**Background**
A municipal home-care service lends machines to homes, owns them and pays for their repair. One carer must move a seated person, who can bear some weight but cannot rise alone, to a toilet or wheelchair. The service wants a patient transfer assist robot: a powered, wheeled stand-up aid that the user leans on. The maker is a steel and tube fabricator.

**Goals**
- Users to 100 kg, 140 to 180 cm tall.
- Raise the chest at least 150 mm within 15 s, tipping the user forward onto the support.
- Hold still if power fails; allow lowering by hand.
- 40 transfers per charge, plus 12 h of standby.
- Washable coverings that come off by hand.
- A technician can swap the battery and controls within 30 minutes at the user's home.

**Constraints**
- 1,000 a year; purchase price under €4,500.
- Pass a 700 mm clear doorway, even with its wheels turned; length at most 1,000 mm; mass at most 30 kg.
- The user's feet are raised at most 75 mm.
- Stable at 10° in every direction with 100 kg aboard (ISO 10535).
- Loads: 400 N from a carer leaning on the grip, 200 N push or pull there, 500 N from the knees, and the whole user hanging by the arms, 490 N a side.
- Moving gaps within reach are at least 25 mm wide, or too narrow for a finger.
- 25.2 V battery, about 125 W; the fleet's 29.4 V, 0.7 A chargers have a 5.5 × 2.5 mm barrel plug.
- Indoor use, daily wiping with disinfectant.
- The maker cuts and bends steel up to 8 mm, and can pay for five injection moulds.

**Design reasoning**

### Where 100 kg sits

With the machine lowered, the user leans on a chest pad 429 mm ahead of the main pivot and 141 mm ahead of the tilt pivot. The moments are 981 N × 0.429 m = 421 N·m and 981 × 0.141 = 138 N·m. Hanging by the arms moves the load forward: 981 × 0.588 = 577 N·m and 981 × 0.300 = 294 N·m. The first case sets backward stability, the second strength and forward stability.

### Raising the user without falling backward

| Option | Result |
|---|---|
| Fixed chest support, arm swings 27° | Chest rises 144 mm, short of 150, and the user tips only 27° |
| Fixed support, arm swings 62° to lay the user well onto the pad | User ends 119 mm behind the rear castor stems; falls over |
| Arm and support each with an actuator | Works, but needs a second 2.2 kg actuator and drive circuit |
| **One actuator, arm 27° and support 35° in step** | Chest rises 197 mm; user stays 196 mm ahead of the rear stems |

The last wins on price, as it saves an actuator and its circuit. The actuator pushes a crank in the arm. A link from the crank tilts the chest support, and a guide bar ties the crank to the base. Without that bar, lift and tilt could trade against each other with the motor stopped.

| Axis | Needs | Has |
|---|---|---|
| Actuator | mean 981 × 197 / 120 = 1,610 N; peak about 3,200 N by the arms (estimate) | 4,000 N rated, 120 mm stroke |
| Lift | 577 N·m | rod 3.1 kN × 128 mm + guide bar 3.2 kN × 56 mm ≈ 577 N·m; 16 mm shaft in two lined bushes |
| Tilt | 294 N·m, so 294 / 0.0515 = 5.7 kN in the link | 10 mm pins: 5,700 / (2 × 78) = 37 MPa shear |

At 10 mm/s the lift takes 12 s. The self-locking screw is the brake, and a ring on the actuator's guide tube lowers the user by hand.

### The guide bar between knee pad and actuator

Moments on arm and crank, with the machine's own weight added, give about 3.6 kN of push in the bar. A straight bar would run into the knee pad, so it is cranked behind it and is 34 mm wide at the knee. There, 52 mm off the line of force, 8 mm plate sees 3,600/272 + 3,600 × 52 × 6/(8 × 34²) = 135 MPa, and about 170 at the inside of the curve. Two 6° bends carry its foot 34.5 mm outward. Unbent, it would pass 7.5 mm from the actuator housing and trap fingers; slanted, it keeps about 35 mm.

### A base under 75 mm

A 75 mm wheel alone would use up the foot height. The front and middle castors are therefore 50 mm and the footplate's top is at 67.5 mm. The rear pair, clear of the feet, is 100 mm and braked.

The middle pair hangs 2 mm off the floor. On one level, the weight of the loaded machine, when lowered, would lie ahead of the middle wheels and lift the braked pair. The welding jig must hold the castor seats to 0.5 mm.

Each side tube, 30 × 3 mm, runs in one length from the knee socket through the cross beam to the front castor, so no weld at its bend has to carry the mast's moment. At the beam it sees about 640 N × 361 mm / 1,565 mm³ = 148 MPa. Welded 6082 aluminium yields near 125 MPa beside the weld, so the same tube in it fails; S355 is also cheaper.

### Grip, bolsters and pads

Raised, the grip loop lies nearly level, and a 400 N lean twists each end with 400 × 0.313 / 2 = 63 N·m. The loop's 2 mm wall pressed flat would see about 327 MPa in shear, against 205 at yield. The ends are therefore separate 4 mm wall tube, about 90 MPa, butt-welded on. A 4 mm loop throughout would add weight high up.

The bolster cores, 22 × 2 mm tube, see about 490 × 180 / 577 = 153 MPa. They are welded to 8 mm wings on an 8 mm chest plate, the thickest steel this shop cuts and bends. With the user hanging by the arms, the plate is the most stressed of these, at about 237 MPa (estimate). The wings turn 8° inward to suit the user and are clamped by an M10 bolt. The knee pad has four settings 20 mm apart, held by ring-pull pins.

### What is made how

At 1,000 a year, laser-cut, bent and welded steel needs jigs rather than casting tools. The five injection moulds go to the arm, throat and column covers, the column cap and the pivot guard. That leaves the large footplate to be formed from sheet and routed.

| Pieces | Material | Process and what it asks |
|---|---|---|
| Side and arm tubes, handle, cores | S355 | bent; side and arm tubes coped at one end |
| Chest plate, wings, cross web, rear brackets, cranks, chest and guide lugs, deck, guide bar | S355 | laser, some bent; pivots reamed after welding |
| Joists, outriggers, cross beam | S235 | square tube, sawn, and coped or bored for the side tubes |
| Shaft and pins | C45 | turned, zinc-plated |
| Knee stays, knee plate | stainless 304 | bent; laser; TIG-welded |
| Arm and throat covers, pivot guards | ABS | injection moulded, with draft |
| Column cover, cap | PC-ABS V0, round the battery | injection moulded |
| Footplate | ABS | formed, 4° draft |
| Pads | foam | moulded |
| Pad covers | fabric | sewn; elastic hems or hook and loop |

Bought: actuator, castors, battery, handset, stop button, sockets, plungers, lined bushes, warning label and fasteners.

### Wiring and repair

Battery and control board sit on one tray inside the column cover. The motor lead ends in an M12 plug and crosses the lift pivot with a slack loop. No wire goes to the chest support. The handset's coiled lead enters the column's bottom cap. The stop button cuts the motor supply and both relay coils. Once the cable tie on the handset's lead is cut, the whole box comes off by four screws and one plug, with the arm's covers in place.

### Order of assembly

1. Weld the frames, ream the pivots, coat, and press in bushes and liners.
2. Fit castors and footplate, then hang the arm on its shaft.
3. Wire the control box on the bench, plug in the handset's lead and close the box; screw it to the arm.
4. Pin link and guide bar to the crank, then fit crank, chest support and actuator. Pins slip in by hand; a dowel stops each turning and a circlip keeps it.
5. Fit the arm's covers, stick on the warning label, fit the knee support, hang up the handset and tie its lead; test with rated load.

### Check against the brief

- **100 kg; grip, knee and arm loads:** to be tested; the sections worked above stay below yield, and so does each knee stay: 250 N × 165 mm / 335 mm³ = 123 MPa at a pin hole, against 210.
- **140 to 180 cm:** to be tested with users.
- **Rise and time:** met, 197 mm in 12 s.
- **Power failure:** met by the self-locking screw and ring; hand effort to be tested.
- **40 transfers:** met. 12 h at 50 mA leaves 1.9 of 2.5 Ah; at 5 A for 24 s each, that is 57.
- **Doorway:** met, 550 mm over the bolsters and 658 mm with the rear castors and pedals turned outward.
- **Length:** met, about 890 mm; the changes to the base below must keep it within 1,000 mm.
- **Foot height:** met, 67.5 mm.
- **Mass:** missed, an estimated 34 kg against 30. The steel that carries a user hanging by the arms is kept all the same. Will the service accept 34 kg, and what the longer base below adds?
- **10° stability:** with the weight on the chest pad, estimated as met forward (12.9°) and sideways (13°), but not shown backward: 11.5° at the end switch, but 10.2° on the hard stop, which is too close for an estimate. The rear castors must therefore move back before release. Missed with the lowered user hanging wholly by the arms: the load lies 83 mm ahead of the front wheels, and it tips at about 2°. Longer legs would project beyond the footplate. The user must lean on the pad, feet and knees in place, before lifting. That can't be relied on, so before release the side tubes, front castors and footplate must reach further forward, until a tipping test shows that a hanging user too is stable at 10° in every direction. How far has to be worked out, with the tubes' stress and the room at a toilet.
- **200 N at the grip:** estimated to hold with 100 kg aboard, but too narrowly to call met: with its wheels blocked it tips at a pull of about 280 N raised, and at a push of about 210 N lowered (estimates). The longer reach forward must widen the margin at the push, and the tipping test must include this push. Missed when empty with its wheels blocked: 200 N × 0.88 m = 176 N·m, against about 334 N × 0.3 m = 100 N·m from its own weight. No base within 1,000 mm holds that, as it takes 176 / 334 = 0.53 m on each side of the centre of gravity, and a lower grip would make the carer stoop when it is raised. An 80 × 50 mm label on top of the arm cover, inside the grip's loop, therefore tells the carer to free the brakes before moving the empty machine, and never to force it against a sill. A label only warns, so this miss stays open: will the service accept it?
- **25 mm gaps:** laid out for it; to be tested with a finger probe.
- **Battery, power and charger:** met, 5 A × 25.2 V = 126 W at full rated load; matching barrel socket.
- **Washable coverings:** met; all pull off.
- **Daily disinfectant:** not shown. Some kinds crack stressed ABS and PC-ABS, so the service must name its products, and the screwed covers must be tried with them.
- **30-minute swap:** to be tested.
- **Price:** not costed, so €4,500 isn't shown; parts and labour must be priced before release. One actuator, welded steel and five moulds serve it.

Raised, the grip also drops from about 880 to 715 mm, which is low for a tall carer; the loop's length and lean must be settled in trials with carers.

The model doesn't yet have the changes needed before release: its side tubes, front castors and footplate still have the shorter reach, and its rear castors aren't further back.

design.py (build123d, millimetres) builds the pieces and their assembly, and ends with product, the parts list, where each made piece names the folder of its shop programs. Its other words: bodies: what moves as one, the first standing still; joins: how the copies of a body hold; joints: a tree, each at 0 in the pose drawn; after: joints that move first; holds_by: the pair that keeps a setting, or hand, or load; stops: copies that meet at the end of a range; loops: pins that close a linkage; rolls: how it runs on the floor; cables: drawn only; order: each copy with the way it comes from, and how far; show: about six seconds of the product at work; comes_out: pulls right out; along: threaded on before the wire is fixed; in_place: wound, tied or threaded where it sits; carries: the load of its use; yearly: how many are made in a year; spec: the ratings, loads, sizes and flows of such a product; turn: leaves its place by turning; drives: what moves each axis; tools: tool points with their payload. Part 1 of 4:

FILE: design.py
"""Sit-to-stand transfer robot. One actuator pushes a crank in the arm: a guide bar makes it swing the arm, and a link tilts the chest support in step."""

import functools
import math

from build123d import *

# x is the carer's right, y points to the user, and y = 0 lies at the rear castors' stems.
SIDES = (1, -1)
UP = (Align.CENTER, Align.CENTER, Align.MIN)
DOWN = (Align.CENTER, Align.CENTER, Align.MAX)
FAR = 900
PLATE, THIN_PLATE = 5, 4
WIDE_BEND, HEAVY_BEND = 1.5, 2.25  # the inner radius of bends in S355 of 5 and of 8 mm, in thicknesses
HEAVY_PLATE, THICK_PLATE, SHEET, TUBE_WALL, LIGHT_WALL = 8, 6, 2, 2, 1.5
WALL, DRAFT = 2.5, 1.5  # of the moulded covers
CLOTH, SEAM = 1, (1.5, 0.3)  # the pads' covers, of coated stretch fabric, and a seam's width and depth

# Axes, as (y, z)
LIFT_AT = (92, 227)
TILT_AT = (380, 677)
LIFT_RANGE = 27  # between the actuator's end switches; the chest support tilts 35 degrees meanwhile
LIFT_STOPS = (-1, 28.5)  # the hard stops lie about 5 mm of stroke beyond the switches
CRANK_AT = (225, 613)
FOOT_EYE_AT, ROD_EYE_AT = (250, 96), (156, 551)
LINK_REAR_AT, LINK_FRONT_AT = (209, 647), (373, 626)
GUIDE_TOP_AT, GUIDE_FOOT_Z = (255, 648), 238
WING_RANGE = 8

# Pivots
SHAFT_D, HUB_PIN_D, EYE_PIN_D, PIN_PLAY = 16, 12, 10, 0.04
BUSH_WALL, PIN_HEAD, CLIP_SLOT, PIN_TAIL = 1, 3, 1.1, 3
KEY_D, KEY_L, KEY_Z, KEY_PROUD = 3, 10, 2, 2  # a dowel under each pin's head keeps it from turning in its fork
PIVOT_TUBE_D, PIVOT_TUBE_L = 28, 192
HUB_D, HUB_L = 22, 98
EYE_D, EYE_L, EYE_W, FORK_GAP = 18, 26, 28, 29
GUIDE_X, GUIDE_GAP, GUIDE_EYE_R = -36, 11, 13  # the guide bar runs left of the actuator, in a fork at each end
GUIDE_SLANT, GUIDE_TABS = 6, (48, 46)  # between its top and foot tabs it slants outward, and so stays 25 clear of the actuator
GUIDE_KNEE, GUIDE_ELBOW = (170, 524, 17), (250, 594, 12)  # y, z, half width: it is cranked round the knee pad and the crank's hub
GUIDE_FIN, GUIDE_HUB_CLEAR = (178, 590, 10), 5  # a fin fills its back up to the hub, so that no wedge opens under the throat cover
LEAD_IN, SHAFT_THREAD, PLUNGER_THREAD = 0.5, 12, (8, 1)
SLIP = 0.3  # a cut hole over the tube that is welded into it

# Base
POST_X, POST_Y, POST_D, POST_BEND = 118, 127, 30, 56
POST_WALL, ARM_WALL = 3, 3.2
RAIL_Z, BEAM_HOLE, COPE = 46, POST_D + 0.25, 4  # the side tubes run on through the cross beam; joists and outriggers end this short of their middle
SOCKET_D, SOCKET_Z, SOCKET_Y0, SOCKET_Y1 = 25, 299, 16, 162
SOCKET_BORE = SOCKET_D - 2 * LIGHT_WALL  # reamed after welding
LINER_T, LINER_Y0, LINER_PRESS = 0.6, 30, 0.1
PLUNGER_Y, PLUNGER_D, PLUNGER_LIFT, PLUNGER_BITE = 150, 5, 5, 3.5
BOSS_D, BOSS_H, BOSS_SPIGOT = 14, 6, 11
WEB_X = POST_X - POST_D / 2  # outer face of the web's cheeks
WEB_Y, WEB_Z0, WEB_Z1, WEB_NOTCH = 150, 122, 220, (50, 158, 24)  # the notch stays 25 clear of the actuator
WEB_CHEEK_Y = (98, 76, POST_Y + 6)  # its cheeks' lower corner, and their upper part's two edges
GUIDE_FOOT_AT, GUIDE_LUG = (WEB_Y + PLATE / 2, GUIDE_FOOT_Z), (11, 40)  # the lugs' half width and reach down the web
FOOT_Z, REAR_CASTOR_X = 117, 221
BRACKET_EDGE = [(0, 151, 110), (9, 188, 110), (31, 226, 110), (68, 258, 19), (107, 258, 6), (107, 143, 3), (98, 137, 3)]
BRACKET_FOOT = [(116, 98), (250, 7, 20), (229, -27, 20), (137, 0, 56)]
DECK_Z, DECK_T, DECK_INSET = 62, 2.5, 7.5
FOOTPLATE_WALL, FOOTPLATE_Z0, FOOTPLATE_R, FOOTPLATE_DRAFT = 3, 33, 7, 4
FOOTPLATE_TOP = DECK_Z + DECK_T + FOOTPLATE_WALL
FOOTPLATE_PLAN = [(127, 186, 140), (274, 222, 39), (248, 282, 35), (199, 299, 21), (172, 628, 52), (96, 635, 52), (41, 580, 75)]
DECK_HOLES = (32, 44, 5)  # a row behind each joist lightens the deck: diameter, pitch, number
DECK_WINDOW, FOOTPLATE_SLOT = (46, 42), 52  # round the actuator's clevis
FRONT_CASTOR, MID_CASTOR_X = (POST_X, 614), 233  # the front pair stands as far out as the footplate covers it
MID_CASTOR_CLEAR = 2  # the middle pair stands so far off the floor until the frame sags or leans onto it, and so leaves load on the braked rear pair
JOIST, JOIST_Y, OUTRIGGER_L = 20, (360, 450, 540), 48
PAD_REACH, PAD_R, END_PLATE_H, CASTOR_BOSS_D, CASTOR_SEAT = 52, 14, 26, 16, 1
BEAM, BEAM_X = 40, MID_CASTOR_X - PAD_REACH - THICK_PLATE
GUARD_ARC, GUARD_W, GUARD_T, GUARD_WALL, GUARD_AT, GUARD_TURN = (160, 15), 24, 11, 2, (35, 209), 57

# Arm
ARM_X, ARM_D, ARM_BEND = 68, 26.9, 85  # 3/4 inch pipe
LEAN, RISE = 10, 14  # the column from upright, the arm from level
COLUMN_AT, COLUMN_TUBE = (94, 573), 11  # the column cover's front face, and the tubes ahead of it
HEEL_DOWN, ELBOW_UP, ARM_L = 280, 51, 257
CHEEK_X = ARM_X - ARM_D / 2 - THIN_PLATE  # inner face
CHEEK_EDGE = [(287, -25, 14), (287, 14, 20), (12, 14, 66), (-32, -64, 6), (55, -64, 12), (125, -51, 40), (150, -35, 20)]
TIE_D, TIE_WALL, TIE_Y = 20, 5, (75, 235)  # the stop bars, on the tubes' middle plane
CRANK_HUB_R, TILT_HUB_R, CRANK_EYE_R, LINK_EYE_R = 17, 15, 13, 11
STRAP_Y, STRAP_W, STRAP_HOLE_X = (-85, -212), 24, 39
TAB_Y, TAB_X, TAB_TIP, TAB_W, TAB_Z = (44, 207), 31, 6, 18, 5  # the crank passes between the rear tabs with 5 to spare
COVER_X, COVER_TOP, COVER_EDGE_R = 85.5, 25, 25
SHOULDER_TOP, SHOULDER_BACK = 24, 20
NOSE_RISE, NOSE_PLAN = [(205, SHOULDER_TOP, 200), (245, 27, 200)], [(299, 42), (22, 311, 110)]  # its top (y, z); its corner's y and radius, and its crown
SPINE_PLAN, SPINE_FLARE, SPINE_R, HOOD_FLARE = [(23, -74, 110), (59, -65, 21), (59, 262, 21)], 10, 12, 33
NOSE_RIM = [(286, -17, 15), (291, 7, 30), (303, 24)]  # it stays 25 from the chest support and the handle at full tilt
COVER_RIM = [(-146, 10), (14, -49, 6), (62, -33, 140), (141, -19, 190), *NOSE_RIM, (350, NOSE_RIM[-1][1])]
NOTCH_W, NOTCH_Y = 30, -58
THROAT_POST = 10
THROAT_X, THROAT_R, THROAT_CLEAR, THROAT_DRAFT = CHEEK_X + THROAT_POST + WALL, 34, 14.5, 0.7
THROAT_FLOOR = [(-11, -120), (52, -91, 190), (133, -68, 235), (196, -57)]
THROAT_SLOT, THROAT_SCREWS = (44, 66), [(45, -51), (150, -24)]
THROAT_GUTTER = 39  # a gutter round the link's line keeps the floor's front edge 25 from the link
GUIDE_SLOT = [(-26, 186, 6), (-48, 186, 6), (-48, 115, 60), (-54, 40, 60)]  # too narrow for a finger beside the bar, and 25 beyond it
GUIDE_LIPS = [(72, -55), (76, -90, 4), (132, -90, 12), (158, -55)]  # y, z: the slot's lips shroud the bar's crook at full lift

# Column, in its own frame: y up along it from COLUMN_AT, z toward the carer
BOX_X, BOX_DRAFT, BOX_END_DRAFT, BOX_CROWN, BOX_CORNER = 54, 3, 1, 9, 10
BOX_ROWS = [(-410, 52), (-216, 63), (17, 66)]  # y, depth
CAP_H, CAP_DRAFT, CAP_LIP, CAP_FRONT, LEAD_AT = 18, 4, 5, -3.3, (23, 8)
LEAD_HOLE, DRAIN = 10, (6, 4)  # the handset lead's plug passes the first; the drain's depth and diameter
TURRET_X, TURRET_TOP, TURRET_Z = 17, 42, 51
HANGER_Y, HANGER_W, HANGER_SCREW = 18, 26, (7, 34)
HANGER_SLOT, HOOK_LEAD = (6, 17), (3.5, 14)  # the hook's tip tapers by the first over the second, and so finds the slot
STOP_AT, DISH_DEEP, DISH_FLOOR, DISH_RIM = (-257, 38), 12, 17, 35
STOP_GUARD_R, STOP_GUARD_H, STOP_GUARD_T = 27, 9, 3  # the crescent that stands ahead of the button
JACK_Y, JACK_Z = -216, 59
WINDOW_Y, WINDOW_SIZE, WINDOW_T, LED_PITCH, LENS_D, GLUE_GAP = -323, (51, 19), 1, 10, 5, 0.05
SIDE_SCREW_Y, SIDE_SCREW_Z = (4, JACK_Y, -350), 14
TRAY_Y0, TRAY_Y1, TRAY_T, TRAY_FLANGE, TRAY_EAR, DISH_NOTCH = -416, 13.5, 1.5, 12, (14, 21), 29
BATTERY_Y, BATTERY_Z, BATTERY_SIZE, BATTERY_HOLES = -115, 10, (72, 134, 24), (50, 148)
BOARD_Y, BOARD_SIZE, BOARD_HOLES, BOARD_Z, BOARD_T, BOARD_CORNER = -337, (92, 110), (84, 100), 8, 1.6, 3
BOARD_PLUGS = {"battery": (27, 44), "stop": (9, 44), "charger": (-8, 44), "motor": (-27, 44), "handset": (24, -45), "lamps": (-14, -45)}
LAMP_BOARD_SIZE, LAMP_BOARD_HOLES, LAMP_BOARD_Z, LAMP_PLUG = (46, 48), 34, 44.5, (12, -14)
STANDOFF_D, BOARD_POST_D, TRAY_NUT_D = 7.1, 4.2, 5.4  # holes for self-clinching M4 posts, M3 posts and nuts, and M4 nuts
MOTOR_SOCKET_AT, MOTOR_SOCKET_HOLE, MOTOR_LEAD_D = (-20, -248), 16.2, 5  # an M12 panel socket

# Chest support, in its own frame: y up along the plate from CHEST_AT, z toward the user
CHEST_AT, CHEST_LEAN, CHEST_Z = (387, 658), 15, 67
CHEST_CORNER, CHEST_EAR_R, CHEST_DIP = (61, -84, 11), 28, (53, 141)
WING_AT, WING_LEAN, WING_SPLAY, WING_R, WING_BEND = (91, 45), 18, 10, 30, 47
WING_STOP, WING_TAIL, PEG_D = 23, 6, 8
WING_BOLT, WING_BOLT_HOLE, WING_WASHER_T = (10, 35), 10.5, 3  # a DIN 603 carriage bolt
WING_Z = CHEST_Z + HEAVY_PLATE
HANDLE_D, HANDLE_X, HANDLE_END, HANDLE_FLAT, HANDLE_L, HANDLE_LEAN, HANDLE_BENDS = 25, 182, 53, 32, 313, 43, (45, 98)
HANDLE_AT, HANDLE_SCREW = (-16, 45), (70, 10)
HANDLE_WALL, HANDLE_BAR, VENT_X, VENT_D = 2, (170, 38), 130, 3
HANDLE_END_WALL, HANDLE_SEAM_X = 4, 120  # the flats take the loop's whole twist, so its ends are of thick tube, welded on and dressed flush
LUG_CHORD, LUG_ROOT, LUG_HOLLOW = 11, (-60, 12), (38.5, 27.5, 25.5)  # the lugs' chord over the handle bar, their corners on the plate, and the finger room round the arm cover's nose
CORE_D, CORE_X, CORE_TOP, CORE_BEND, CORE_SHORT, PLUG_HEAD = 22, 51, 41, 47, 36, 4
BOLSTER_TOP, SHOULDER_WAY, SHOULDER_R, BAND_R, SHOULDER_L, BAND_W = (35, 69), -80, 30, 36, 95, 9
ELBOW_ROWS = [(55, -43, 39, -70), (65, -59, 44, -55), (81, -72, 48, -38), (102, -82, 50, -24)]  # x, y, radius, heading
FOREARM_AT, FOREARM, FOREARM_L, BOLSTER_R = (124, -89), -17, 194, 50
WING_SLIT = [(-38, 0), (-30, 7), (30, 7), (56, 0, 1.5)]  # where the wing enters the bolster: along it, and half width
SLEEVE_SEAM_Z, SLEEVE_SEAMS = 25, [(0, 53), (0, -140), (80, -140), (80, -75), (265, -132), (285, -66), (110, -15), (60, -40), (36, 61)]  # the topstitched seams' plane, and the part of it where they run
SLIT_AT, SLIT_WAY = (5, 64), -84  # the line up to which the slit's hem stands
PAD_POST_D, PAD_POST_L, PAD_SCREWS = 14, 18, [(38, 8.5), (29, -44)]
PAD_BOARD_T, PAD_BOARD_Z, PAD_BOARD_PLAN = 3, WING_Z + PAD_POST_L, [(111, -90, 15), (86, 19, 95), (79, 86, 15)]
CHEST_PAD_Z, CHEST_PAD_R, CHEST_HOLLOW = (WING_Z + HEAVY_PLATE + 0.5, 92, 149), 13, (280, 9)
CHEST_DIMPLE = (20, 5)  # radius and depth
CHEST_OPENING = [(60, -80, 12), (94, 14, 10), (42, 44, 60)]  # in the back of its cover, behind the plate
CHEST_PAD_PLAN = [(136, -111, 26), (109, 19, 190), (97, 120, 17), (71, 142, 17), (30, 105, 56)]

# Knee support
STAY_D, STAY_TAIL, STAY_CORNER, STAY_BEND, STAY_LEAN, STAY_UP = 20, 49, 231, 40, 10, 169
KNEE_STEP, KNEE_HOLES, STAY_HOLE_D = 20, 4, PLUNGER_D + 1
KNEE_AT, KNEE_TILT, KNEE_H, KNEE_SEAM, KNEE_SWELL, KNEE_EDGE_R = (231, 508), 13, 122, 8, (53, 26), 5
KNEE_SIDE_SEAM = 56  # y of the upright seam at each end
KNEE_PLAN = [(175, 0, 15), (246, 61, 13), (196, 139, 21), (167, 147, 24), (137, 116, 38)]
KNEE_PLATE_Y, KNEE_PLATE, KNEE_PLATE_T = 13, (320, 94), 3
KNEE_HEM = (-9, 33)  # the cover's opening, as the pad's outline is given: it clears the stays

# Bought units
ACTUATOR_BOX, ACTUATOR_Z, ACTUATOR_TUBE = (49, -23, 28), (24, 264, 322), 32
RING_D, RING_L, RING_Z, RING_SEAT = 34, 36, 300, 30  # the top of the guide tube is the manual lowering ring
REAR_CASTOR = dict(d=100, width=62, tread=16, offset=31, height=FOOT_Z, stem=12)
SMALL_CASTOR = dict(d=50, width=46, tread=13, offset=17, height=DECK_Z - THICK_PLATE - CASTOR_SEAT - MID_CASTOR_CLEAR, stem=8)
PEDAL_RIBS = [(34, 43), (44, 37.5), (53, 37)]  # across the brake pedal's tread
HANDSET_Z, HANDSET_T, BEND_GUARD = 77, 25, 32
COIL_D, COIL_PITCH, LEAD_D = 10, 7.5, 4.2
LABEL_SIZE, LABEL_T, LABEL_Y = (80, 50), 0.3, 90  # the warning lies on the arm cover's top, inside the grip's loop; the top is flat for 63, and the label's ends, drawn flat, are pressed down 1 onto its rounded edges


def sin(degrees):
    return math.sin(math.radians(degrees))


def cos(degrees):
    return math.cos(math.radians(degrees))


def tan(degrees):
    return math.tan(math.radians(degrees))


def step(point, length, degrees):
    return (point[0] + length * cos(degrees), point[1] + length * sin(degrees))


def heading(start, end):
    return math.degrees(math.atan2(end[1] - start[1], end[0] - start[0]))


def seen_from(origin, point, turn=0):
    """The point in a frame that stands at origin and is turned by turn."""
    return step((0, 0), math.dist(origin, point), heading(origin, point) - turn)


def swung(point, centre, degrees):
    return step(centre, math.dist(centre, point), heading(centre, point) + degrees)


def meeting(a, reach_a, b, reach_b):
    """Where two links from a and from b meet, to the right of the line from a to b."""
    span = math.dist(a, b)
    return step(a, reach_a, heading(a, b) - math.degrees(math.acos((reach_a**2 + span**2 - reach_b**2) / (2 * reach_a * span))))


def symmetric(half):
    return [*half, *[(-x, *rest) for x, *rest in reversed(half)]]


def rounded_line(points, closed=False):
    """Lines and arcs through corners (x, y) or (x, y, radius)."""
    spots, pieces = [Vector(p[0], p[1]) for p in points], []
    for i, (point, at) in enumerate(zip(points, spots)):
        if len(point) < 3 or not point[2]:
            pieces.append((at, None, at))
            continue
        back, on = (spots[i - 1] - at).normalized(), (spots[(i + 1) % len(spots)] - at).normalized()
        half = back.get_angle(on) / 2
        reach = point[2] / tan(half)
        pieces.append((at + back * reach, at + (back + on).normalized() * (point[2] / sin(half) - point[2]), at + on * reach))
    edges = []
    for i, (start, middle, end) in enumerate(pieces):
        if middle is not None:
            edges.append(Edge.make_three_point_arc(start, middle, end))
        if closed or i + 1 < len(pieces):
            edges.append(Edge.make_line(end, pieces[(i + 1) % len(pieces)][0]))
    return Wire(edges)


def outline(points):
    """A face inside corners (x, y) or (x, y, radius)."""
    area = sum(a[0] * b[1] - a[1] * b[0] for a, b in zip(points, [*points[1:], points[0]]))
    return Face(rounded_line(points if area > 0 else points[::-1], closed=True))


def inset(points, by):
    """The corners of an anticlockwise outline, moved inward."""
    moved = []
    for before, (x, y, *radius), after in zip([points[-1], *points], points, [*points[1:], points[0]]):
        way = heading(before, (x, y))
        turn = (heading((x, y), after) - way + 180) % 360 - 180
        moved.append((*step((x, y), by / cos(turn / 2), way + turn / 2 + 90), *[r - math.copysign(1, turn) * by for r in radius]))
    return moved


def belt(discs):
    """The face that a belt encloses, anticlockwise round discs (x, y, radius); a negative radius lies outside it."""
    ways = [heading(a, b) - 90 - math.degrees(math.asin((b[2] - a[2]) / math.dist(a[:2], b[:2]))) for a, b in zip(discs, [*discs[1:], discs[0]])]
    edges = []
    for disc, after, way_in, way_out in zip(discs, [*discs[1:], discs[0]], [ways[-1], *ways], ways):
        wrap = (way_out - way_in) % 360 if disc[2] > 0 else -((way_in - way_out) % 360)
        if disc[2]:
            edges.append(Edge.make_three_point_arc(*[step(disc, disc[2], way_in + wrap * k / 2) for k in range(3)]))
        edges.append(Edge.make_line(step(disc, disc[2], way_out), step(after, after[2], way_out)))
    return Face(Wire(edges))


def k_factor(ratio):
    """Where a bend's neutral line lies. ratio is the inner radius, in thicknesses."""
    return 0.38 if ratio <= 1 else 0.43


def allowance(angle, thickness, ratio=1):
    """Length of a bend in the flat."""
    return math.radians(abs(angle)) * thickness * (ratio + k_factor(ratio))


def setback(angle, thickness, ratio=1):
    """From the outer corner of a bend to the middle of that bend in the flat."""
    return (1 + ratio) * thickness * tan(abs(angle) / 2) - allowance(angle, thickness, ratio) / 2


def plate(flat, thickness):
    with BuildPart() as cut:
        extrude(flat, amount=thickness, dir=(0, 0, 1))
    return cut.part


def keyed_hole(d, under=0):
    """A pin's hole with the notch for its dowel; under is what is left for the reamer."""
    with BuildSketch() as hole:
        Circle((d - under) / 2)
        Rectangle(d / 2 + KEY_PROUD + 0.5, KEY_D + 0.2, align=(Align.MIN, Align.CENTER))
    return hole.sketch


def pin_plate(flat, thickness, d):
    """A plate whose reamed holes of diameter d have a lead-in at z = 0."""
    rims = [rim for wire in flat.face().inner_wires() for rim in wire.edges().filter_by(GeomType.CIRCLE)]
    with BuildPart() as cut:
        extrude(flat, amount=thickness, dir=(0, 0, 1))
        with Locations([rim.arc_center for rim in rims if math.isclose(rim.radius, d / 2)]):
            Cone(d / 2 + LEAD_IN, d / 2 - LEAD_IN, 2 * LEAD_IN, align=UP, mode=Mode.SUBTRACT)
    return cut.part


def folded(flat, thickness, bends, ratio=1):
    """Folds a blank about lines along y. bends: (x of the line, degrees upward), and its ends in y if it stops short; x = 0 stays flat."""
    def strip(a, b):
        return outline([(a, start), (b, start), (b, end), (a, end)])

    base, limbs = flat, []
    for x, angle, *ends in bends:
        way, (start, end) = math.copysign(1, x), ends or (-FAR, FAR)
        root, tip = (x + way * k * allowance(angle, thickness, ratio) / 2 for k in (-1, 1))
        hinge = Axis((root, 0, thickness * (1 + ratio if angle > 0 else -ratio)), (0, -way * math.copysign(1, angle), 0))
        base -= strip(root, way * FAR)
        for zone in (flat & strip(root, tip)).faces():
            low, high = zone.bounding_box().min.Y, zone.bounding_box().max.Y
            limbs.append(Solid.revolve(Plane.YZ.offset(root) * outline([(low, 0), (high, 0), (high, thickness), (low, thickness)]), abs(angle), hinge))
        for flange in (flat & strip(tip, way * FAR)).faces():
            limbs.append(Solid.extrude(flange, (0, 0, thickness)).translate((root - tip, 0, 0)).rotate(hinge, abs(angle)))
    with BuildPart() as sheet:
        extrude(base, amount=thickness, dir=(0, 0, 1))
        add(limbs)
    return sheet.part


def bent_tube(points, d, wall=TUBE_WALL):
    path = rounded_line(points)
    with BuildPart() as tube:
        with BuildSketch(Plane(origin=points[0][:2], x_dir=(0, 0, 1), z_dir=step((0, 0), 1, heading(*points[:2])))):
            Circle(d / 2)
            Circle(d / 2 - wall, mode=Mode.SUBTRACT)
        sweep(path=path)
    return tube.part


def turned(profile):
    """A piece about z from its half section (radius, z)."""
    with BuildPart() as piece:
        revolve(Plane.XZ * outline(profile), Axis.Z)
    return piece.part


def drilled(blank, drillings):
    """A moulded cover with its side holes: (place on the wall, diameter)."""
    with BuildPart() as piece:
        add(blank)
        for place, d in drillings:
            with Locations(place):
                Cylinder(d / 2, 4 * WALL, mode=Mode.SUBTRACT)
    return piece.part


def seam_groove(body, sheet):
    """What a seam takes from a cover, along the line where a sheet cuts its body."""
    with BuildPart() as groove:
        extrude(sheet, amount=SEAM[0] / 2, both=True)
        add(body(SEAM[1]), mode=Mode.SUBTRACT)
    return groove.part


def across(points, half_width=FAR):
    """A side view (y, z), drawn out across x."""
    with BuildPart() as prism:
        extrude(Plane.YZ * outline(points), amount=half_width, both=True)
    return prism.part


def crosswise(x, at=(0, 0), turn=0, way=1):
    """A place at (y, z) whose z axis runs across the robot, to the right or (way = -1) to the left."""
    return Location(Plane(origin=(x, *at), x_dir=(0, cos(turn), sin(turn)), z_dir=(way, 0, 0)))


# The arm's bends and the frames of the links
UPRIGHT = 90 - LEAN
HEEL_AT, ELBOW_AT = (step(step(COLUMN_AT, COLUMN_TUBE, -LEAN), up, UPRIGHT) for up in (-HEEL_DOWN, ELBOW_UP))
ARM_TIP_AT = step(ELBOW_AT, ARM_L, RISE)
COLUMN = Pos(0, *COLUMN_AT) * Rot(UPRIGHT, 0, 0)
ARM = Pos(0, *ELBOW_AT) * Rot(RISE, 0, 0)
CHEST = Pos(0, *CHEST_AT) * Rot(90 + CHEST_LEAN, 0, 0) * Rot(0, 180, 0)
KNEE = Pos(0, *KNEE_AT) * Rot(KNEE_TILT, 0, 0)
ACTUATOR = Pos(0, *FOOT_EYE_AT) * Rot(heading(FOOT_EYE_AT, ROD_EYE_AT) - 90, 0, 0)
WINGS = {s: CHEST * Pos(-s * WING_AT[0], WING_AT[1], WING_Z) * Rot(0, 0, 90 + s * (90 - WING_LEAN)) for s in SIDES}
BOLSTERS = {s: WINGS[s] * Location(Plane(origin=(WING_BEND, 0, HEAVY_PLATE / 2), x_dir=(sin(WING_SPLAY), 0, cos(WING_SPLAY)), z_dir=(s * cos(WING_SPLAY), 0, -s * sin(WING_SPLAY)))) for s in SIDES}


def crank_turn(lift):
    """How far the guide bar has turned the crank in the arm at that lift."""
    top = meeting(swung(GUIDE_FOOT_AT, LIFT_AT, -lift), math.dist(GUIDE_FOOT_AT, GUIDE_TOP_AT), CRANK_AT, math.dist(CRANK_AT, GUIDE_TOP_AT))
    return heading(CRANK_AT, top) - heading(CRANK_AT, GUIDE_TOP_AT)


LINK_L = math.dist(LINK_REAR_AT, LINK_FRONT_AT)
CLOSED_L = math.dist(FOOT_EYE_AT, ROD_EYE_AT)
STROKE = round(math.dist(FOOT_EYE_AT, swung(swung(ROD_EYE_AT, CRANK_AT, crank_turn(LIFT_RANGE)), LIFT_AT, LIFT_RANGE)) - CLOSED_L)
GUIDE_L, GUIDE_WAY = math.dist(GUIDE_TOP_AT, GUIDE_FOOT_AT), heading(GUIDE_TOP_AT, GUIDE_FOOT_AT)
GUIDE_RUN = GUIDE_L - sum(GUIDE_TABS)
GUIDE_STEP = GUIDE_RUN * tan(GUIDE_SLANT)
GUIDE_FOOT_X = GUIDE_X - GUIDE_STEP
TIES = [step(ELBOW_AT, y, RISE) for y in TIE_Y]
CRANK_EYES = (ROD_EYE_AT, LINK_REAR_AT)  # their pins go in from the right, away from the guide bar
KEY_WAYS = {  # each notch points into its plate's body, but the clevis lugs' points up, away from theirs
    FOOT_EYE_AT: 90, GUIDE_FOOT_AT: -90, CRANK_AT: heading(CRANK_AT, TILT_AT), TILT_AT: heading(TILT_AT, CRANK_AT), LINK_FRONT_AT: heading(LINK_FRONT_AT, TILT_AT),
    **{at: heading(at, CRANK_AT) for at in (*CRANK_EYES, GUIDE_TOP_AT)}}


def pin_seats(pins, d, origin, turn=0):
    """The holes of those pins, in a plate's frame."""
    return [Pos(seen_from(origin, at, turn)) * Rot(0, 0, KEY_WAYS[at] - turn) * keyed_hole(d) for at in pins]


def on_chest(point):
    return seen_from(CHEST_AT, point, CHEST_LEAN)


# ---- Base

SIDE_TUBE_PATH = [(0, SOCKET_Z - RAIL_Z), (0, 0, POST_BEND), (FRONT_CASTOR[1] - PAD_REACH - THICK_PLATE - POST_Y, 0)]


def make_side_tube():
    """One length from the knee socket to the front castor, so that no joint carries the mast's moment."""
    with BuildPart() as tube:
        add(bent_tube(SIDE_TUBE_PATH, POST_D, POST_WALL))
        with Locations(SIDE_TUBE_PATH[0]):
            Cylinder(SOCKET_D / 2, 2 * POST_D, rotation=(0, 90, 0), mode=Mode.SUBTRACT)  # saddle for the knee socket
    return tube.part


def make_knee_socket():
    with BuildPart() as socket:
        Cylinder(SOCKET_D / 2, SOCKET_Y1 - SOCKET_Y0, align=UP)
        Hole(SOCKET_BORE / 2)
        chamfer(socket.edges().filter_by(GeomType.CIRCLE).group_by(SortBy.RADIUS)[0], LEAD_IN)
        with Locations((0, 0, PLUNGER_Y - SOCKET_Y0)):
            Cylinder(BOSS_SPIGOT / 2, SOCKET_D, rotation=(-90, 0, 0), align=UP, mode=Mode.SUBTRACT)
    return socket.part


LINER_D = SOCKET_BORE + LINER_PRESS


def make_socket_liner():
    """The stays slide on PTFE, so that they don't cock when the pad is pulled at its top. The plunger's nose pegs it in the socket."""
    with BuildPart() as liner:
        Cylinder(LINER_D / 2, SOCKET_Y1 - LINER_Y0, align=UP)
        Hole(LINER_D / 2 - LINER_T)
        with Locations((0, 0, PLUNGER_Y - LINER_Y0)):
            Cylinder(PLUNGER_THREAD[0] / 2, SOCKET_D, rotation=(-90, 0, 0), align=UP, mode=Mode.SUBTRACT)
    return liner.part


BOSS_PROFILE = [(PLUNGER_THREAD[0] / 2, -1.3), (BOSS_SPIGOT / 2 - 0.05, -1.3), (BOSS_SPIGOT / 2 - 0.05, 0), (BOSS_D / 2, 0), (BOSS_D / 2, BOSS_H - 0.5), (BOSS_D / 2 - 0.5, BOSS_H), (PLUNGER_THREAD[0] / 2, BOSS_H)]


def make_plunger_boss():
    return turned(BOSS_PROFILE)  # tapped M8 x 1


PLATE_SETBACK = setback(90, PLATE, WIDE_BEND)
WEB_BENDS = [(s * (WEB_X - PLATE_SETBACK), 90) for s in SIDES]


def cross_web_flat():
    def along(y):
        return WEB_X - 2 * PLATE_SETBACK + WEB_Y + PLATE - y

    (low, back, front), top = map(along, WEB_CHEEK_Y), LIFT_AT[1] + 27
    cheek = [(low, WEB_Z0, 10), (back, LIFT_AT[1] - 28, 20), (back, top, 12), (front, top, 6), (front, WEB_Z1, 4)]
    with BuildSketch() as flat:
        add(outline(symmetric([*cheek, (WEB_NOTCH[0], WEB_Z1, 3), WEB_NOTCH])))
        with Locations([(s * along(LIFT_AT[0]), LIFT_AT[1]) for s in SIDES]):
            Circle(SHAFT_D / 2, mode=Mode.SUBTRACT)
    return flat.sketch.moved(Pos(0, -WEB_Z0))


def make_cross_web():
    return folded(cross_web_flat(), PLATE, WEB_BENDS, WIDE_BEND)


FOOT_BEND = FOOT_Z + PLATE_SETBACK - LIFT_AT[1]


def rear_bracket_flat(side):
    """x runs up the bracket, with 0 at the lift axis; its negative side runs down, and on past the bend along its foot."""
    def upright(y, z, *radius):
        return (z - LIFT_AT[1], side * (LIFT_AT[0] - y), *radius)

    def foot(x, y, *radius):
        return (FOOT_BEND + PLATE_SETBACK + WEB_X - x, side * (LIFT_AT[0] - y), *radius)

    with BuildSketch() as flat:
        add(outline([upright(*corner) for corner in BRACKET_EDGE] + [foot(*corner) for corner in BRACKET_FOOT]))
        Circle(SHAFT_D / 2, mode=Mode.SUBTRACT)
        with Locations(foot(REAR_CASTOR_X, 0)):
            Circle(6.25, mode=Mode.SUBTRACT)  # M12 castor stem
    return flat.sketch


def make_rear_bracket_right():
    return folded(rear_bracket_flat(1), PLATE, [(FOOT_BEND, 90)], WIDE_BEND)


def make_rear_bracket_left():
    return folded(rear_bracket_flat(-1), PLATE, [(FOOT_BEND, 90)], WIDE_BEND)


def seat_height(size):
    """Of the side tubes' middle, over that of a square tube under the deck."""
    return RAIL_Z - DECK_Z + size / 2


def square_tube(size, length, wall, seats, seat_d):
    """It lies under the deck; seats are the places along it where a side tube crosses."""
    with BuildPart() as tube:
        with BuildSketch():
            RectangleRounded(size, size, 2 * wall)
            RectangleRounded(size - 2 * wall, size - 2 * wall, wall, mode=Mode.SUBTRACT)
        extrude(amount=length)
        with Locations([(0, seat_height(size), z) for z in seats]):
            Cylinder(seat_d / 2, 2 * size, rotation=(0, 90, 0), mode=Mode.SUBTRACT)
    return tube.part


JOIST_L = 2 * (POST_X - COPE)
BEAM_SEATS, JOIST_SEATS, OUTRIGGER_SEATS = [BEAM_X + s * POST_X for s in SIDES], [-COPE, JOIST_L + COPE], [-COPE]


def make_cross_beam():
    return square_tube(BEAM, 2 * BEAM_X, TUBE_WALL, BEAM_SEATS, BEAM_HOLE)  # welded round the side tubes at both walls


def make_joist():
    return square_tube(JOIST, JOIST_L, LIGHT_WALL, JOIST_SEATS, POST_D)


def make_outrigger():
    return square_tube(JOIST, OUTRIGGER_L, LIGHT_WALL, OUTRIGGER_SEATS, POST_D)


def end_plate_flat():
    with BuildSketch() as flat:
        RectangleRounded(BEAM, END_PLATE_H, 2, align=(Align.CENTER, Align.MAX))
    return flat.sketch


def make_end_plate():
    return plate(end_plate_flat(), THICK_PLATE)  # leads a castor pad's moment into the tube's walls


def castor_pad_flat():
    with BuildSketch() as flat:
        add(belt([(0, 0, PAD_R), (-PAD_REACH, BEAM / 2 - 2, 0), (-PAD_REACH, 2 - BEAM / 2, 0)]))
        Circle((CASTOR_BOSS_D + SLIP) / 2, mode=Mode.SUBTRACT)
    return flat.sketch


def make_castor_pad():
    return plate(castor_pad_flat(), THICK_PLATE)


CASTOR_BOSS_L = CASTOR_SEAT + THICK_PLATE + DECK_T


def make_castor_boss():
    return ring(SMALL_CASTOR["stem"], CASTOR_BOSS_D, CASTOR_BOSS_L)  # tapped M8


SMALL_CASTORS = [(s * x, y) for x, y in ((MID_CASTOR_X, FOOT_EYE_AT[0]), FRONT_CASTOR) for s in SIDES]


def footplate_opening():
    """Open to the rear, so that the footplate comes off with the actuator in place."""
    return outline(symmetric([(FOOTPLATE_SLOT / 2, y, 6) for y in (FOOTPLATE_PLAN[0][1] - 16, FOOT_EYE_AT[0] + DECK_WINDOW[1] / 2)]))


def deck_flat():
    room = CASTOR_BOSS_D / 2 + DECK_T + 1
    with BuildSketch() as flat:
        add(outline(inset(symmetric(FOOTPLATE_PLAN), DECK_INSET)))
        with Locations((0, FOOT_EYE_AT[0])):
            RectangleRounded(*DECK_WINDOW, 6, mode=Mode.SUBTRACT)
        with Locations([(0, y - (JOIST_Y[1] - JOIST_Y[0]) / 2) for y in JOIST_Y]):
            with GridLocations(DECK_HOLES[1], 0, DECK_HOLES[2], 1):
                Circle(DECK_HOLES[0] / 2, mode=Mode.SUBTRACT)
        with Locations(SMALL_CASTORS):  # room for the castor bosses: the middle pair is welded from above, the front pair from below
            Circle(room, mode=Mode.SUBTRACT)
        with Locations(SMALL_CASTORS[2:]):  # at the front it runs out through the edge
            Rectangle(2 * room, 2 * room, align=(Align.CENTER, Align.MIN), mode=Mode.SUBTRACT)
    return flat.sketch


def make_deck():
    return plate(deck_flat(), DECK_T)


def clevis_lug_flat():
    low = DECK_Z - FOOT_EYE_AT[1]
    with BuildSketch() as flat:
        add(belt([(0, 0, 14), (4 - BEAM / 2, low, 0), (BEAM / 2 - 4, low, 0)]))
        add(pin_seats([FOOT_EYE_AT], EYE_PIN_D, FOOT_EYE_AT), mode=Mode.SUBTRACT)
    return flat.sketch


def make_clevis_lug():
    return pin_plate(clevis_lug_flat(), PLATE, EYE_PIN_D)


def guide_lug_flat():
    """It straddles the cross web's top edge. Its hole lies above the web and ahead of the posts, so the reamer's way is open from the left."""
    half, reach = GUIDE_LUG
    with BuildSketch() as flat:
        add(belt([(0, 0, half), (2 - half, -reach, 2), (half - 2, -reach, 2)]))
        add(pin_seats([GUIDE_FOOT_AT], EYE_PIN_D, GUIDE_FOOT_AT), mode=Mode.SUBTRACT)
        with Locations((0, WEB_Z1 - GUIDE_FOOT_Z)):
            Rectangle(PLATE + SLIP, reach, align=(Align.CENTER, Align.MAX), mode=Mode.SUBTRACT)
    return flat.sketch


def make_guide_lug():
    return pin_plate(guide_lug_flat(), THIN_PLATE, EYE_PIN_D)


def footplate_body(wall, low=FOOTPLATE_Z0):
    """The footplate's outside, or with a wall the tool that it is formed over."""
    top = FOOTPLATE_TOP - wall
    with BuildPart() as body:
        with BuildSketch(Plane.XY.offset(top)):
            add(outline(inset(symmetric(FOOTPLATE_PLAN), wall)))
        extrude(amount=low - top, taper=-FOOTPLATE_DRAFT)
        fillet(body.faces().sort_by(Axis.Z)[-1].edges(), FOOTPLATE_R - wall)
    return body.part


# Where the skirt is routed away on the right: from y, to y, and the cut seen from behind as (x, z)
SKIRT_RAMP, SKIRT_RELIEF = 60, 56
RAMP_L = (SKIRT_RELIEF - FOOTPLATE_Z0) / tan(SKIRT_RAMP)
SKIRT_CUTS = [
    (183, 260, [(193, FOOTPLATE_Z0), (193 + RAMP_L, SKIRT_RELIEF), (275, SKIRT_RELIEF)]),  # the middle castor swivels here
    (240, 320, [(207, FOOTPLATE_Z0), (207 + RAMP_L, SKIRT_RELIEF), (275, SKIRT_RELIEF)]),
    (570, 650, [(42, FOOTPLATE_Z0), (42 + RAMP_L, SKIRT_RELIEF), (170 - RAMP_L, SKIRT_RELIEF), (170, FOOTPLATE_Z0)]),  # and the front one here
    (325, 475, [(171, 37), (210, 37)]),
    (171, 205, [(POST_X - POST_D / 2 - 1, RAIL_Z), (POST_X + POST_D / 2 + 1, RAIL_Z)]),
]


def make_footplate():
    with BuildPart() as footplate:
        add(footplate_body(0))
        add(footplate_body(FOOTPLATE_WALL, FOOTPLATE_Z0 - 1), mode=Mode.SUBTRACT)
        extrude(footplate_opening(), amount=2 * FOOTPLATE_TOP, mode=Mode.SUBTRACT)
        for s in SIDES:
            for y0, y1, cut in SKIRT_CUTS:
                extrude(Plane.XZ.offset(-y0) * outline([(s * x, z) for x, z in [(cut[0][0], 0), *cut, (cut[-1][0], 0)]]), amount=y1 - y0, dir=(0, 1, 0), mode=Mode.SUBTRACT)
            with Locations((s * POST_X, FOOTPLATE_PLAN[0][1], RAIL_Z)):  # the side tube passes under here
                Cylinder(POST_D / 2 + 1, 30, rotation=(90, 0, 0), mode=Mode.SUBTRACT)
    return footplate.part


def guard_body(wall):
    radius, sweep_angle = GUARD_ARC
    with BuildPart() as body:
        with BuildSketch():
            SlotArc(Edge.make_circle(radius, Plane((0, -radius)), 90 - sweep_angle, 90 + sweep_angle), GUARD_W - 2 * wall)
        extrude(amount=GUARD_T - wall, taper=DRAFT)
        fillet(body.faces().sort_by(Axis.Z)[-1].edges(), 4 - wall)
    return body.part


def make_pivot_guard():
    with BuildPart() as guard:
        add(guard_body(0))
        add(guard_body(GUARD_WALL), mode=Mode.SUBTRACT)
        with BuildSketch():  # ribs
            with Locations((0, -GUARD_ARC[0])):
                with PolarLocations(GUARD_ARC[0], 5, 90 - GUARD_ARC[1], 2 * GUARD_ARC[1], endpoint=True):
                    Rectangle(GUARD_W - 2 * GUARD_WALL + 0.4, 1.1)
        extrude(amount=GUARD_T - GUARD_WALL + 0.1, taper=-0.5)
    return guard.part


SHAFT_X = WEB_X + PLATE - 0.5  # its shoulders stay inside the brackets, so that the nuts clamp the washers
SHAFT_R = (SHAFT_D - PIN_PLAY) / 2
SHAFT_END = [(r, SHAFT_X + z) for r, z in ((SHAFT_R, -1), (SHAFT_R - 1, 0), (4.7, 0), (4.7, 3), (SHAFT_THREAD / 2, 3), (SHAFT_THREAD / 2, 17.5), (4.5, 19), (0, 19))]


def make_lift_shaft():
    return turned([*SHAFT_END, *[(r, -z) for r, z in reversed(SHAFT_END)]])


# ---- Arm

ARM_TUBE_PATH = [step((0, 0), 4, heading(LIFT_AT, HEEL_AT)), (*seen_from(LIFT_AT, HEEL_AT), ARM_BEND), (*seen_from(LIFT_AT, ELBOW_AT), ARM_BEND), seen_from(LIFT_AT, ARM_TIP_AT)]


def make_arm_tube():
    with BuildPart() as tube:
        add(bent_tube(ARM_TUBE_PATH, ARM_D, ARM_WALL))
        Cylinder(PIVOT_TUBE_D / 2, 2 * ARM_D, mode=Mode.SUBTRACT)  # saddle for the pivot tube
    return tube.part


def sleeve(outer, bore, length):
    """A tube about its middle, reamed for bushes, with their lead-ins."""
    with BuildPart() as tube:
        Cylinder(outer / 2, length)
        Hole(bore / 2)
        chamfer(tube.edges().filter_by(GeomType.CIRCLE).group_by(SortBy.RADIUS)[0], LEAD_IN)
    return tube.part


def make_pivot_tube():
    return sleeve(PIVOT_TUBE_D, SHAFT_D + 2 * BUSH_WALL, PIVOT_TUBE_L)


def make_hub():
    return sleeve(HUB_D, HUB_PIN_D + 2 * BUSH_WALL, HUB_L)


def make_link_eye():
    return sleeve(EYE_D, EYE_PIN_D + 2 * BUSH_WALL, EYE_L)


def arm_cheek_flat():
    with BuildSketch() as flat:
        add(outline(CHEEK_EDGE))
        add(pin_seats([CRANK_AT, TILT_AT], HUB_PIN_D, ELBOW_AT, RISE), mode=Mode.SUBTRACT)
        with Locations(THROAT_SCREWS):
            Circle(STANDOFF_D / 2, mode=Mode.SUBTRACT)
        with Locations([(y, 0) for y in TIE_Y]):
            Circle((TIE_D + SLIP) / 2, mode=Mode.SUBTRACT)
    return flat.sketch


def make_arm_cheek():
    return pin_plate(arm_cheek_flat(), THIN_PLATE, HUB_PIN_D)


TIE_L = 2 * (CHEEK_X + THIN_PLATE) - 1


def make_stop_bar():
    """Holes in the cheeks locate it. The rear one backs up both end switches and stalls the actuator; the front one only ties the cheeks."""
    with BuildPart() as bar:
        Cylinder(TIE_D / 2, TIE_L)
        Hole(TIE_D / 2 - TIE_WALL)
    return bar.part


def cover_tab_flat():
    with BuildSketch() as flat:
        add(outline([(CHEEK_X - TAB_X, -TAB_W / 2), (CHEEK_X - TAB_X, TAB_W / 2), (-TAB_TIP, TAB_W / 2, 4), (-TAB_TIP, -TAB_W / 2, 4)]))
        Circle(2.25, mode=Mode.SUBTRACT)
    return flat.sketch


def make_cover_tab():
    return plate(cover_tab_flat(), THIN_PLATE)


def column_strap_flat():
    reach = ARM_X - math.sqrt((ARM_D / 2) ** 2 - (COLUMN_TUBE - PLATE) ** 2)
    with BuildSketch() as flat:
        Rectangle(2 * reach, STRAP_W)
        with GridLocations(2 * STRAP_HOLE_X, 0, 2, 1):
            Circle(2.25, mode=Mode.SUBTRACT)
    return flat.sketch


def make_column_strap():
    return plate(column_strap_flat(), PLATE)


def crank_plate_flat():
    """A bell crank, seen from the left. The rear stop bar lies in its crook, which ends where the bar meets it at each hard stop."""
    rod, link = seen_from(CRANK_AT, ROD_EYE_AT), seen_from(CRANK_AT, LINK_REAR_AT)
    crook = [(*seen_from(CRANK_AT, TIES[0], crank_turn(lift)), -TIE_D / 2) for lift in LIFT_STOPS]
    with BuildSketch() as flat:
        add(belt([(0, 0, CRANK_HUB_R), (*link, LINK_EYE_R), *crook, (*rod, CRANK_EYE_R)]))
        Circle((HUB_D + SLIP) / 2, mode=Mode.SUBTRACT)
        add(pin_seats(CRANK_EYES, EYE_PIN_D, CRANK_AT), mode=Mode.SUBTRACT)
        mirror(about=Plane.XZ, mode=Mode.REPLACE)
    return flat.sketch


def make_crank_plate():
    return pin_plate(crank_plate_flat(), PLATE, EYE_PIN_D)


def guide_lever_flat():
    eye = seen_from(CRANK_AT, GUIDE_TOP_AT)
    with BuildSketch() as flat:
        add(belt([(0, 0, CRANK_HUB_R), (*eye, EYE_PIN_D)]))
        Circle((HUB_D + SLIP) / 2, mode=Mode.SUBTRACT)
        add(pin_seats([GUIDE_TOP_AT], EYE_PIN_D, CRANK_AT), mode=Mode.SUBTRACT)
    return flat.sketch


def make_guide_lever():
    return pin_plate(guide_lever_flat(), THIN_PLATE, EYE_PIN_D)


GUIDE_BORE = EYE_PIN_D + 2 * BUSH_WALL
GUIDE_BEND_R = (HEAVY_BEND + 0.5) * HEAVY_PLATE  # of its middle plane
GUIDE_GAIN = 2 * GUIDE_BEND_R * tan(GUIDE_SLANT / 2) - allowance(GUIDE_SLANT, HEAVY_PLATE, HEAVY_BEND)
GUIDE_STRETCH = GUIDE_RUN / cos(GUIDE_SLANT) - GUIDE_RUN - 2 * GUIDE_GAIN  # the blank is so much longer

GUIDE_BENDS = [(GUIDE_TABS[0] - GUIDE_GAIN / 2, -GUIDE_SLANT), (GUIDE_L + GUIDE_STRETCH - GUIDE_TABS[1] + GUIDE_GAIN / 2, GUIDE_SLANT)]
GUIDE_MOUTHS = [Pos(0, 0, HEAVY_PLATE) * Rot(180, 0, 0), Pos(GUIDE_L, 0, -GUIDE_STEP)]  # where the bushes go in: the bar pushes, so their flanges take its side thrust, to the right at the top and to the left at the foot


def guide_bar_flat(stretch=GUIDE_STRETCH):
    """x runs from the top eye to the foot. Without stretch it is the side view of the bent bar."""
    def inside(before, bend, after, radius=30):
        return (*step(bend, bend[2] + radius, (heading(before, bend) + heading(bend, after)) / 2 - 90), -radius)

    def laid_out(disc):
        x, y = seen_from(GUIDE_TOP_AT, disc[:2], GUIDE_WAY)
        return (x + stretch * min(max((x - GUIDE_TABS[0]) / GUIDE_RUN, 0), 1), y, disc[2])

    foot, top, hub = (*GUIDE_FOOT_AT, GUIDE_EYE_R), (*GUIDE_TOP_AT, GUIDE_EYE_R), (*CRANK_AT, -HUB_D / 2 - GUIDE_HUB_CLEAR)
    with BuildSketch() as flat:
        add(belt([laid_out(disc) for disc in (foot, inside(foot, GUIDE_KNEE, GUIDE_ELBOW), GUIDE_ELBOW, top, hub, GUIDE_FIN, GUIDE_KNEE)]))
        with Locations((0, 0), (GUIDE_L + stretch, 0)):
            Circle(GUIDE_BORE / 2, mode=Mode.SUBTRACT)
    return flat.sketch


def make_guide_bar():
    """It ties the crank to the base, so that the stroke alone sets both lift and tilt."""
    middle = HEAVY_PLATE / 2
    edge_view = [(-2 * GUIDE_EYE_R, middle), (GUIDE_TABS[0], middle, GUIDE_BEND_R), (GUIDE_L - GUIDE_TABS[1], middle - GUIDE_STEP, GUIDE_BEND_R), (GUIDE_L + 2 * GUIDE_EYE_R, middle - GUIDE_STEP)]
    with BuildPart() as bar:
        side_view = extrude(guide_bar_flat(0), amount=2 * GUIDE_STEP, both=True, mode=Mode.PRIVATE)
        sheet = [Face.extrude(edge, (0, -GUIDE_L, 0)) & side_view for edge in (Plane.XZ.offset(-GUIDE_L / 2) * rounded_line(edge_view)).edges()]
        thicken([face for part in sheet for face in part.faces()], amount=middle, both=True)
        with Locations(GUIDE_MOUTHS):
            Cone(GUIDE_BORE / 2 + LEAD_IN, GUIDE_BORE / 2 - LEAD_IN, 2 * LEAD_IN, align=UP, mode=Mode.SUBTRACT)
    return bar.part


def link_bar_flat():
    with BuildSketch() as flat:
        Rectangle(LINK_L, EYE_D - 4, align=(Align.MIN, Align.CENTER))
        with Locations((0, 0), (LINK_L, 0)):
            Circle(EYE_D / 2, mode=Mode.SUBTRACT)
    return flat.sketch


def make_link_bar():
    return plate(link_bar_flat(), HEAVY_PLATE)


HUB_GRIP, EYE_GRIP, GUIDE_GRIP = 2 * (CHEEK_X + THIN_PLATE) + 0.5, FORK_GAP + 2 * PLATE + 0.5, GUIDE_GAP + 2 * THIN_PLATE + 0.5
CLIP_GROOVE = {12: 11.5, 10: 9.6}  # DIN 471


def pin_profile(d, grip):
    """A headed pin from its head's bearing face: a journal that slips in by hand, and a groove for a circlip."""
    r, floor, end = (d - PIN_PLAY) / 2, CLIP_GROOVE[d] / 2, grip + PIN_TAIL
    head = [(0, -PIN_HEAD), (d / 2 + 1.5, -PIN_HEAD), (d / 2 + 2, 0.5 - PIN_HEAD), (d / 2 + 2, 0)]
    return [*head, (r, 0), (r, grip), (floor, grip), (floor, grip + CLIP_SLOT), (r, grip + CLIP_SLOT), (r, end - 0.8), (r - 0.8, end), (0, end)]


def keyed_pin(d, grip):
    with BuildPart() as pin:
        add(turned(pin_profile(d, grip)))
        with Locations((0, 0, KEY_Z)):
            Cylinder(KEY_D / 2, 2 * d, rotation=(0, 90, 0), mode=Mode.SUBTRACT)
    return pin.part


def make_hub_pin():
    return keyed_pin(HUB_PIN_D, HUB_GRIP)


def make_eye_pin():
    return keyed_pin(EYE_PIN_D, EYE_GRIP)


def make_guide_pin():
    return keyed_pin(EYE_PIN_D, GUIDE_GRIP)


# ---- Covers of the arm, in its frame: y along it from the elbow, z square to its top

BOSS_R, PILOT_R = 3.6, 1.4  # for 3.5 mm tapping screws


def slanted_sides(half_width, at, lean):
    """All that lies between two walls which stand half_width from the middle at height at, and lean in upward."""
    with BuildPart() as wedge:
        extrude(Plane.XZ * outline(symmetric([(half_width + (at + 200) * tan(lean), -200), (half_width + (at - 200) * tan(lean), 200)])), amount=FAR, both=True)
    return wedge.part


def column_section(half_width, depth, crown, corner, lean, front=0):
    """The column's outline (x, depth): two leaning sides and a crowned back."""
    edge = half_width - (depth - crown) * tan(lean)
    with BuildSketch() as section:
        with BuildLine():
            Polyline((-edge, depth - crown), (-half_width + front * tan(lean), front), (half_width - front * tan(lean), front), (edge, depth - crown))
            ThreePointArc((edge, depth - crown), (0, depth), (-edge, depth - crown))
        make_face()
        fillet(section.vertices().group_by(Axis.Y)[-1], corner)
    return section.sketch.face()


def spine_section(depth, wall):
    """The spine's outline at a depth under the cover's top. Its rear flares out as a hood over the column."""
    plan = inset(symmetric(SPINE_PLAN), wall / cos(SPINE_FLARE) - depth * tan(SPINE_FLARE))
    back = depth * (tan(HOOD_FLARE) - tan(SPINE_FLARE)) - wall * (1 / cos(HOOD_FLARE) - 1)
    return Plane.XY.offset(COVER_TOP - depth) * outline([(x, y - back * (y < 0), r) for x, y, r in plan])


@functools.cache
def arm_cover_body(wall):
    top, back, bend = SHOULDER_TOP - wall, SHOULDER_BACK - wall, UPRIGHT - RISE
    elbow = ((top * cos(bend) - back) / sin(bend), top)
    foot = step(elbow, 150, 180 + bend)
    (rise_y, _, rise_r), (nose_y, nose_top, nose_r) = NOSE_RISE
    rim_z, end = NOSE_RIM[0][1] - 3, COVER_RIM[-1][0]
    plan = symmetric([(COVER_X, COVER_RIM[0][0]), (COVER_X, *NOSE_PLAN[0]), NOSE_PLAN[1]])
    with BuildPart() as shoulders:  # follow the tubes, and close in one round nose
        loft([Plane.XY.offset(z) * outline(inset(plan, wall + (z - rim_z) * tan(DRAFT))) for z in (foot[1] - 1, 2 * nose_top)], ruled=True)
        add(across([foot, (*elbow, ARM_BEND + back), (rise_y, top, rise_r + wall), (nose_y, nose_top - wall, nose_r - wall), (end, nose_top - wall), (end, foot[1])]), mode=Mode.INTERSECT)
        flanks = shoulders.faces().filter_by(lambda face: abs(face.normal_at().Z - sin(DRAFT)) < 0.005 and face.center().Y > 0)
        tops = shoulders.faces().filter_by(lambda face: face.normal_at().Z > 0.1)
        fillet([e for face in tops for e in face.edges() if e in flanks.edges()], COVER_EDGE_R - wall)
    with BuildPart() as spine:
        loft([spine_section(wall, wall), spine_section(95, wall)], ruled=True)
        fillet(spine.faces().sort_by(Axis.Z)[-1].edges(), SPINE_R - wall)
    with BuildPart() as body:
        add([shoulders.part, spine.part])  # they meet in a crease without a blend
    return body.part


def below_cover_rim():
    return across([*COVER_RIM, (COVER_RIM[-1][0], -220), (COVER_RIM[0][0], -220)])


def hook_notch():
    with BuildPart() as notch:
        with BuildSketch(Plane.XY.offset(-60)):
            with Locations((0, NOTCH_Y)):
                RectangleRounded(NOTCH_W + 3, 60, 11, align=(Align.CENTER, Align.MAX))
        extrude(amount=100, taper=1)
    return notch.part


def make_arm_cover():
    with BuildPart() as cover:
        add(arm_cover_body(0))
        add(arm_cover_body(WALL), mode=Mode.SUBTRACT)
        add([below_cover_rim(), hook_notch()], mode=Mode.SUBTRACT)
        with Locations([(s * TAB_X, y, TAB_Z + THIN_PLATE) for s in SIDES for y in TAB_Y]):
            Cone(BOSS_R, BOSS_R + 0.4, COVER_TOP - 1 - TAB_Z - THIN_PLATE, align=UP)
            Cone(PILOT_R, PILOT_R - 0.1, COVER_TOP - WALL - TAB_Z - THIN_PLATE, align=UP, mode=Mode.SUBTRACT)
    return cover.part


def above_throat_rim():
    """All that lies beyond the throat cover's rim, which runs along the inside of the tubes."""
    bend, clear = UPRIGHT - RISE, THROAT_CLEAR
    elbow = (clear * tan(bend / 2), -clear)
    foot = step(elbow, 190, 180 + bend)
    return across([foot, (*elbow, ARM_BEND - clear), (260, -clear), (260, 60), (foot[0], 60)])


@functools.cache
def throat_body(wall):
    """A trough that runs on past both ends of the cover."""
    (y0, z0), *middle, (y1, z1) = THROAT_FLOOR
    with BuildPart() as body:
        floor = [step((y0, z0), -50, heading((y0, z0), middle[0])), *middle, step((y1, z1), 50, heading(middle[-1], (y1, z1)))]
        add(across(inset([(floor[-1][0], 20), (floor[0][0], 20), *floor], wall)))
        add(slanted_sides(THROAT_X - wall, THROAT_SCREWS[0][1], -THROAT_DRAFT), mode=Mode.INTERSECT)
        flanks = body.faces().sort_by(Axis.X)
        fillet([e for face in (flanks[0], flanks[-1]) for e in face.edges() if e.center().Z < z1 + 10 and floor[0][0] + 10 < e.center().Y < floor[-1][0] - 10], THROAT_R - wall)
        with Locations(ARM.inverse() * Pos(0, *LINK_FRONT_AT) * Rot(heading(LINK_FRONT_AT, LINK_REAR_AT) - 90, 0, 0)):
            Cylinder(THROAT_GUTTER - wall, LINK_L - THROAT_GUTTER, align=UP)
    return body.part


THROAT_DRILLINGS = [(crosswise(s * (THROAT_X + (z - THROAT_SCREWS[0][1]) * tan(THROAT_DRAFT)), (y, z), way=s), 4.5) for s in SIDES for y, z in THROAT_SCREWS]


def throat_cover_as_moulded():
    with BuildPart() as cover:
        with BuildSketch(Plane.XY.offset(GUIDE_LIPS[1][1])):
            add(outline(inset([(GUIDE_SLOT[0][0], GUIDE_SLOT[-1][1]), *[corner[:2] for corner in GUIDE_SLOT]], -WALL / 2)))
        extrude(amount=GUIDE_LIPS[0][1] - GUIDE_LIPS[1][1], taper=-THROAT_DRAFT)
        add(across(GUIDE_LIPS), mode=Mode.INTERSECT)
        add(throat_body(0))
        add([throat_body(WALL), above_throat_rim()], mode=Mode.SUBTRACT)
        with BuildSketch(Plane.XY.offset(-160)):
            (x, y), rear, front = THROAT_SLOT, THROAT_FLOOR[0][0], THROAT_FLOOR[-1][0]
            slots = [(x, rear, 4), (x, y, 12), (GUIDE_SLOT[0][0], y, 6), *GUIDE_SLOT, (GUIDE_SLOT[-1][0], rear, 4)]  # for the actuator's rod and the guide bar
            add(outline([(100, front), (100, rear), *slots, (-100, rear), (-100, front)]))
        extrude(amount=200, taper=-THROAT_DRAFT, mode=Mode.INTERSECT)
    return cover.part


def make_throat_cover():
    return drilled(throat_cover_as_moulded(), THROAT_DRILLINGS)


# ---- Column

def on_side_wall(side, y, z):
    """A place on the column cover's side, looking out of it."""
    return Pos(side * (BOX_X - z * tan(BOX_DRAFT)), y, z) * Rot(0, side * (90 - BOX_DRAFT), 0)


STOP_SEAT = on_side_wall(1, *STOP_AT) * Pos(0, 0, -DISH_DEEP)
WINDOW_SLOPE = heading(BOX_ROWS[0], BOX_ROWS[1])
WINDOW = Pos(0, WINDOW_Y, BOX_ROWS[0][1] + (WINDOW_Y - BOX_ROWS[0][0]) * tan(WINDOW_SLOPE) - 1.2) * Rot(WINDOW_SLOPE, 0, 0)
LEDS = [(0, WINDOW_Y + LED_PITCH * k) for k in (1.5, 0.5, -1.5)]
LAMP_BOSSES = [(s * LAMP_BOARD_HOLES / 2, WINDOW_Y) for s in SIDES]


def box_section(y, depth, wall, front=0):
    return Plane.XZ.offset(-y) * column_section(BOX_X - wall, depth - wall, BOX_CROWN, BOX_CORNER - wall, BOX_DRAFT, front)


def stop_dish(wall):
    """The hollow round the stop button: steep under its guard, wide and open toward the carer."""
    floor, rim, top = DISH_FLOOR + wall / 2, DISH_RIM + wall, DISH_DEEP + STOP_GUARD_H + 1
    half = [(floor + 6, -wall, 14 + wall), (rim + 3, DISH_DEEP + 2)]
    with BuildPart() as dish:
        revolve(Plane.XZ * outline([(0, -wall), (STOP_GUARD_R - 1.5 + wall, -wall, 10 + wall), (STOP_GUARD_R + 1 + wall, top), (0, top)]), Axis.Z)
        extrude(Plane.YZ.offset(wall) * outline(symmetric(half)), amount=60, dir=(-1, 0, 0))
    return dish.part.moved(STOP_SEAT)
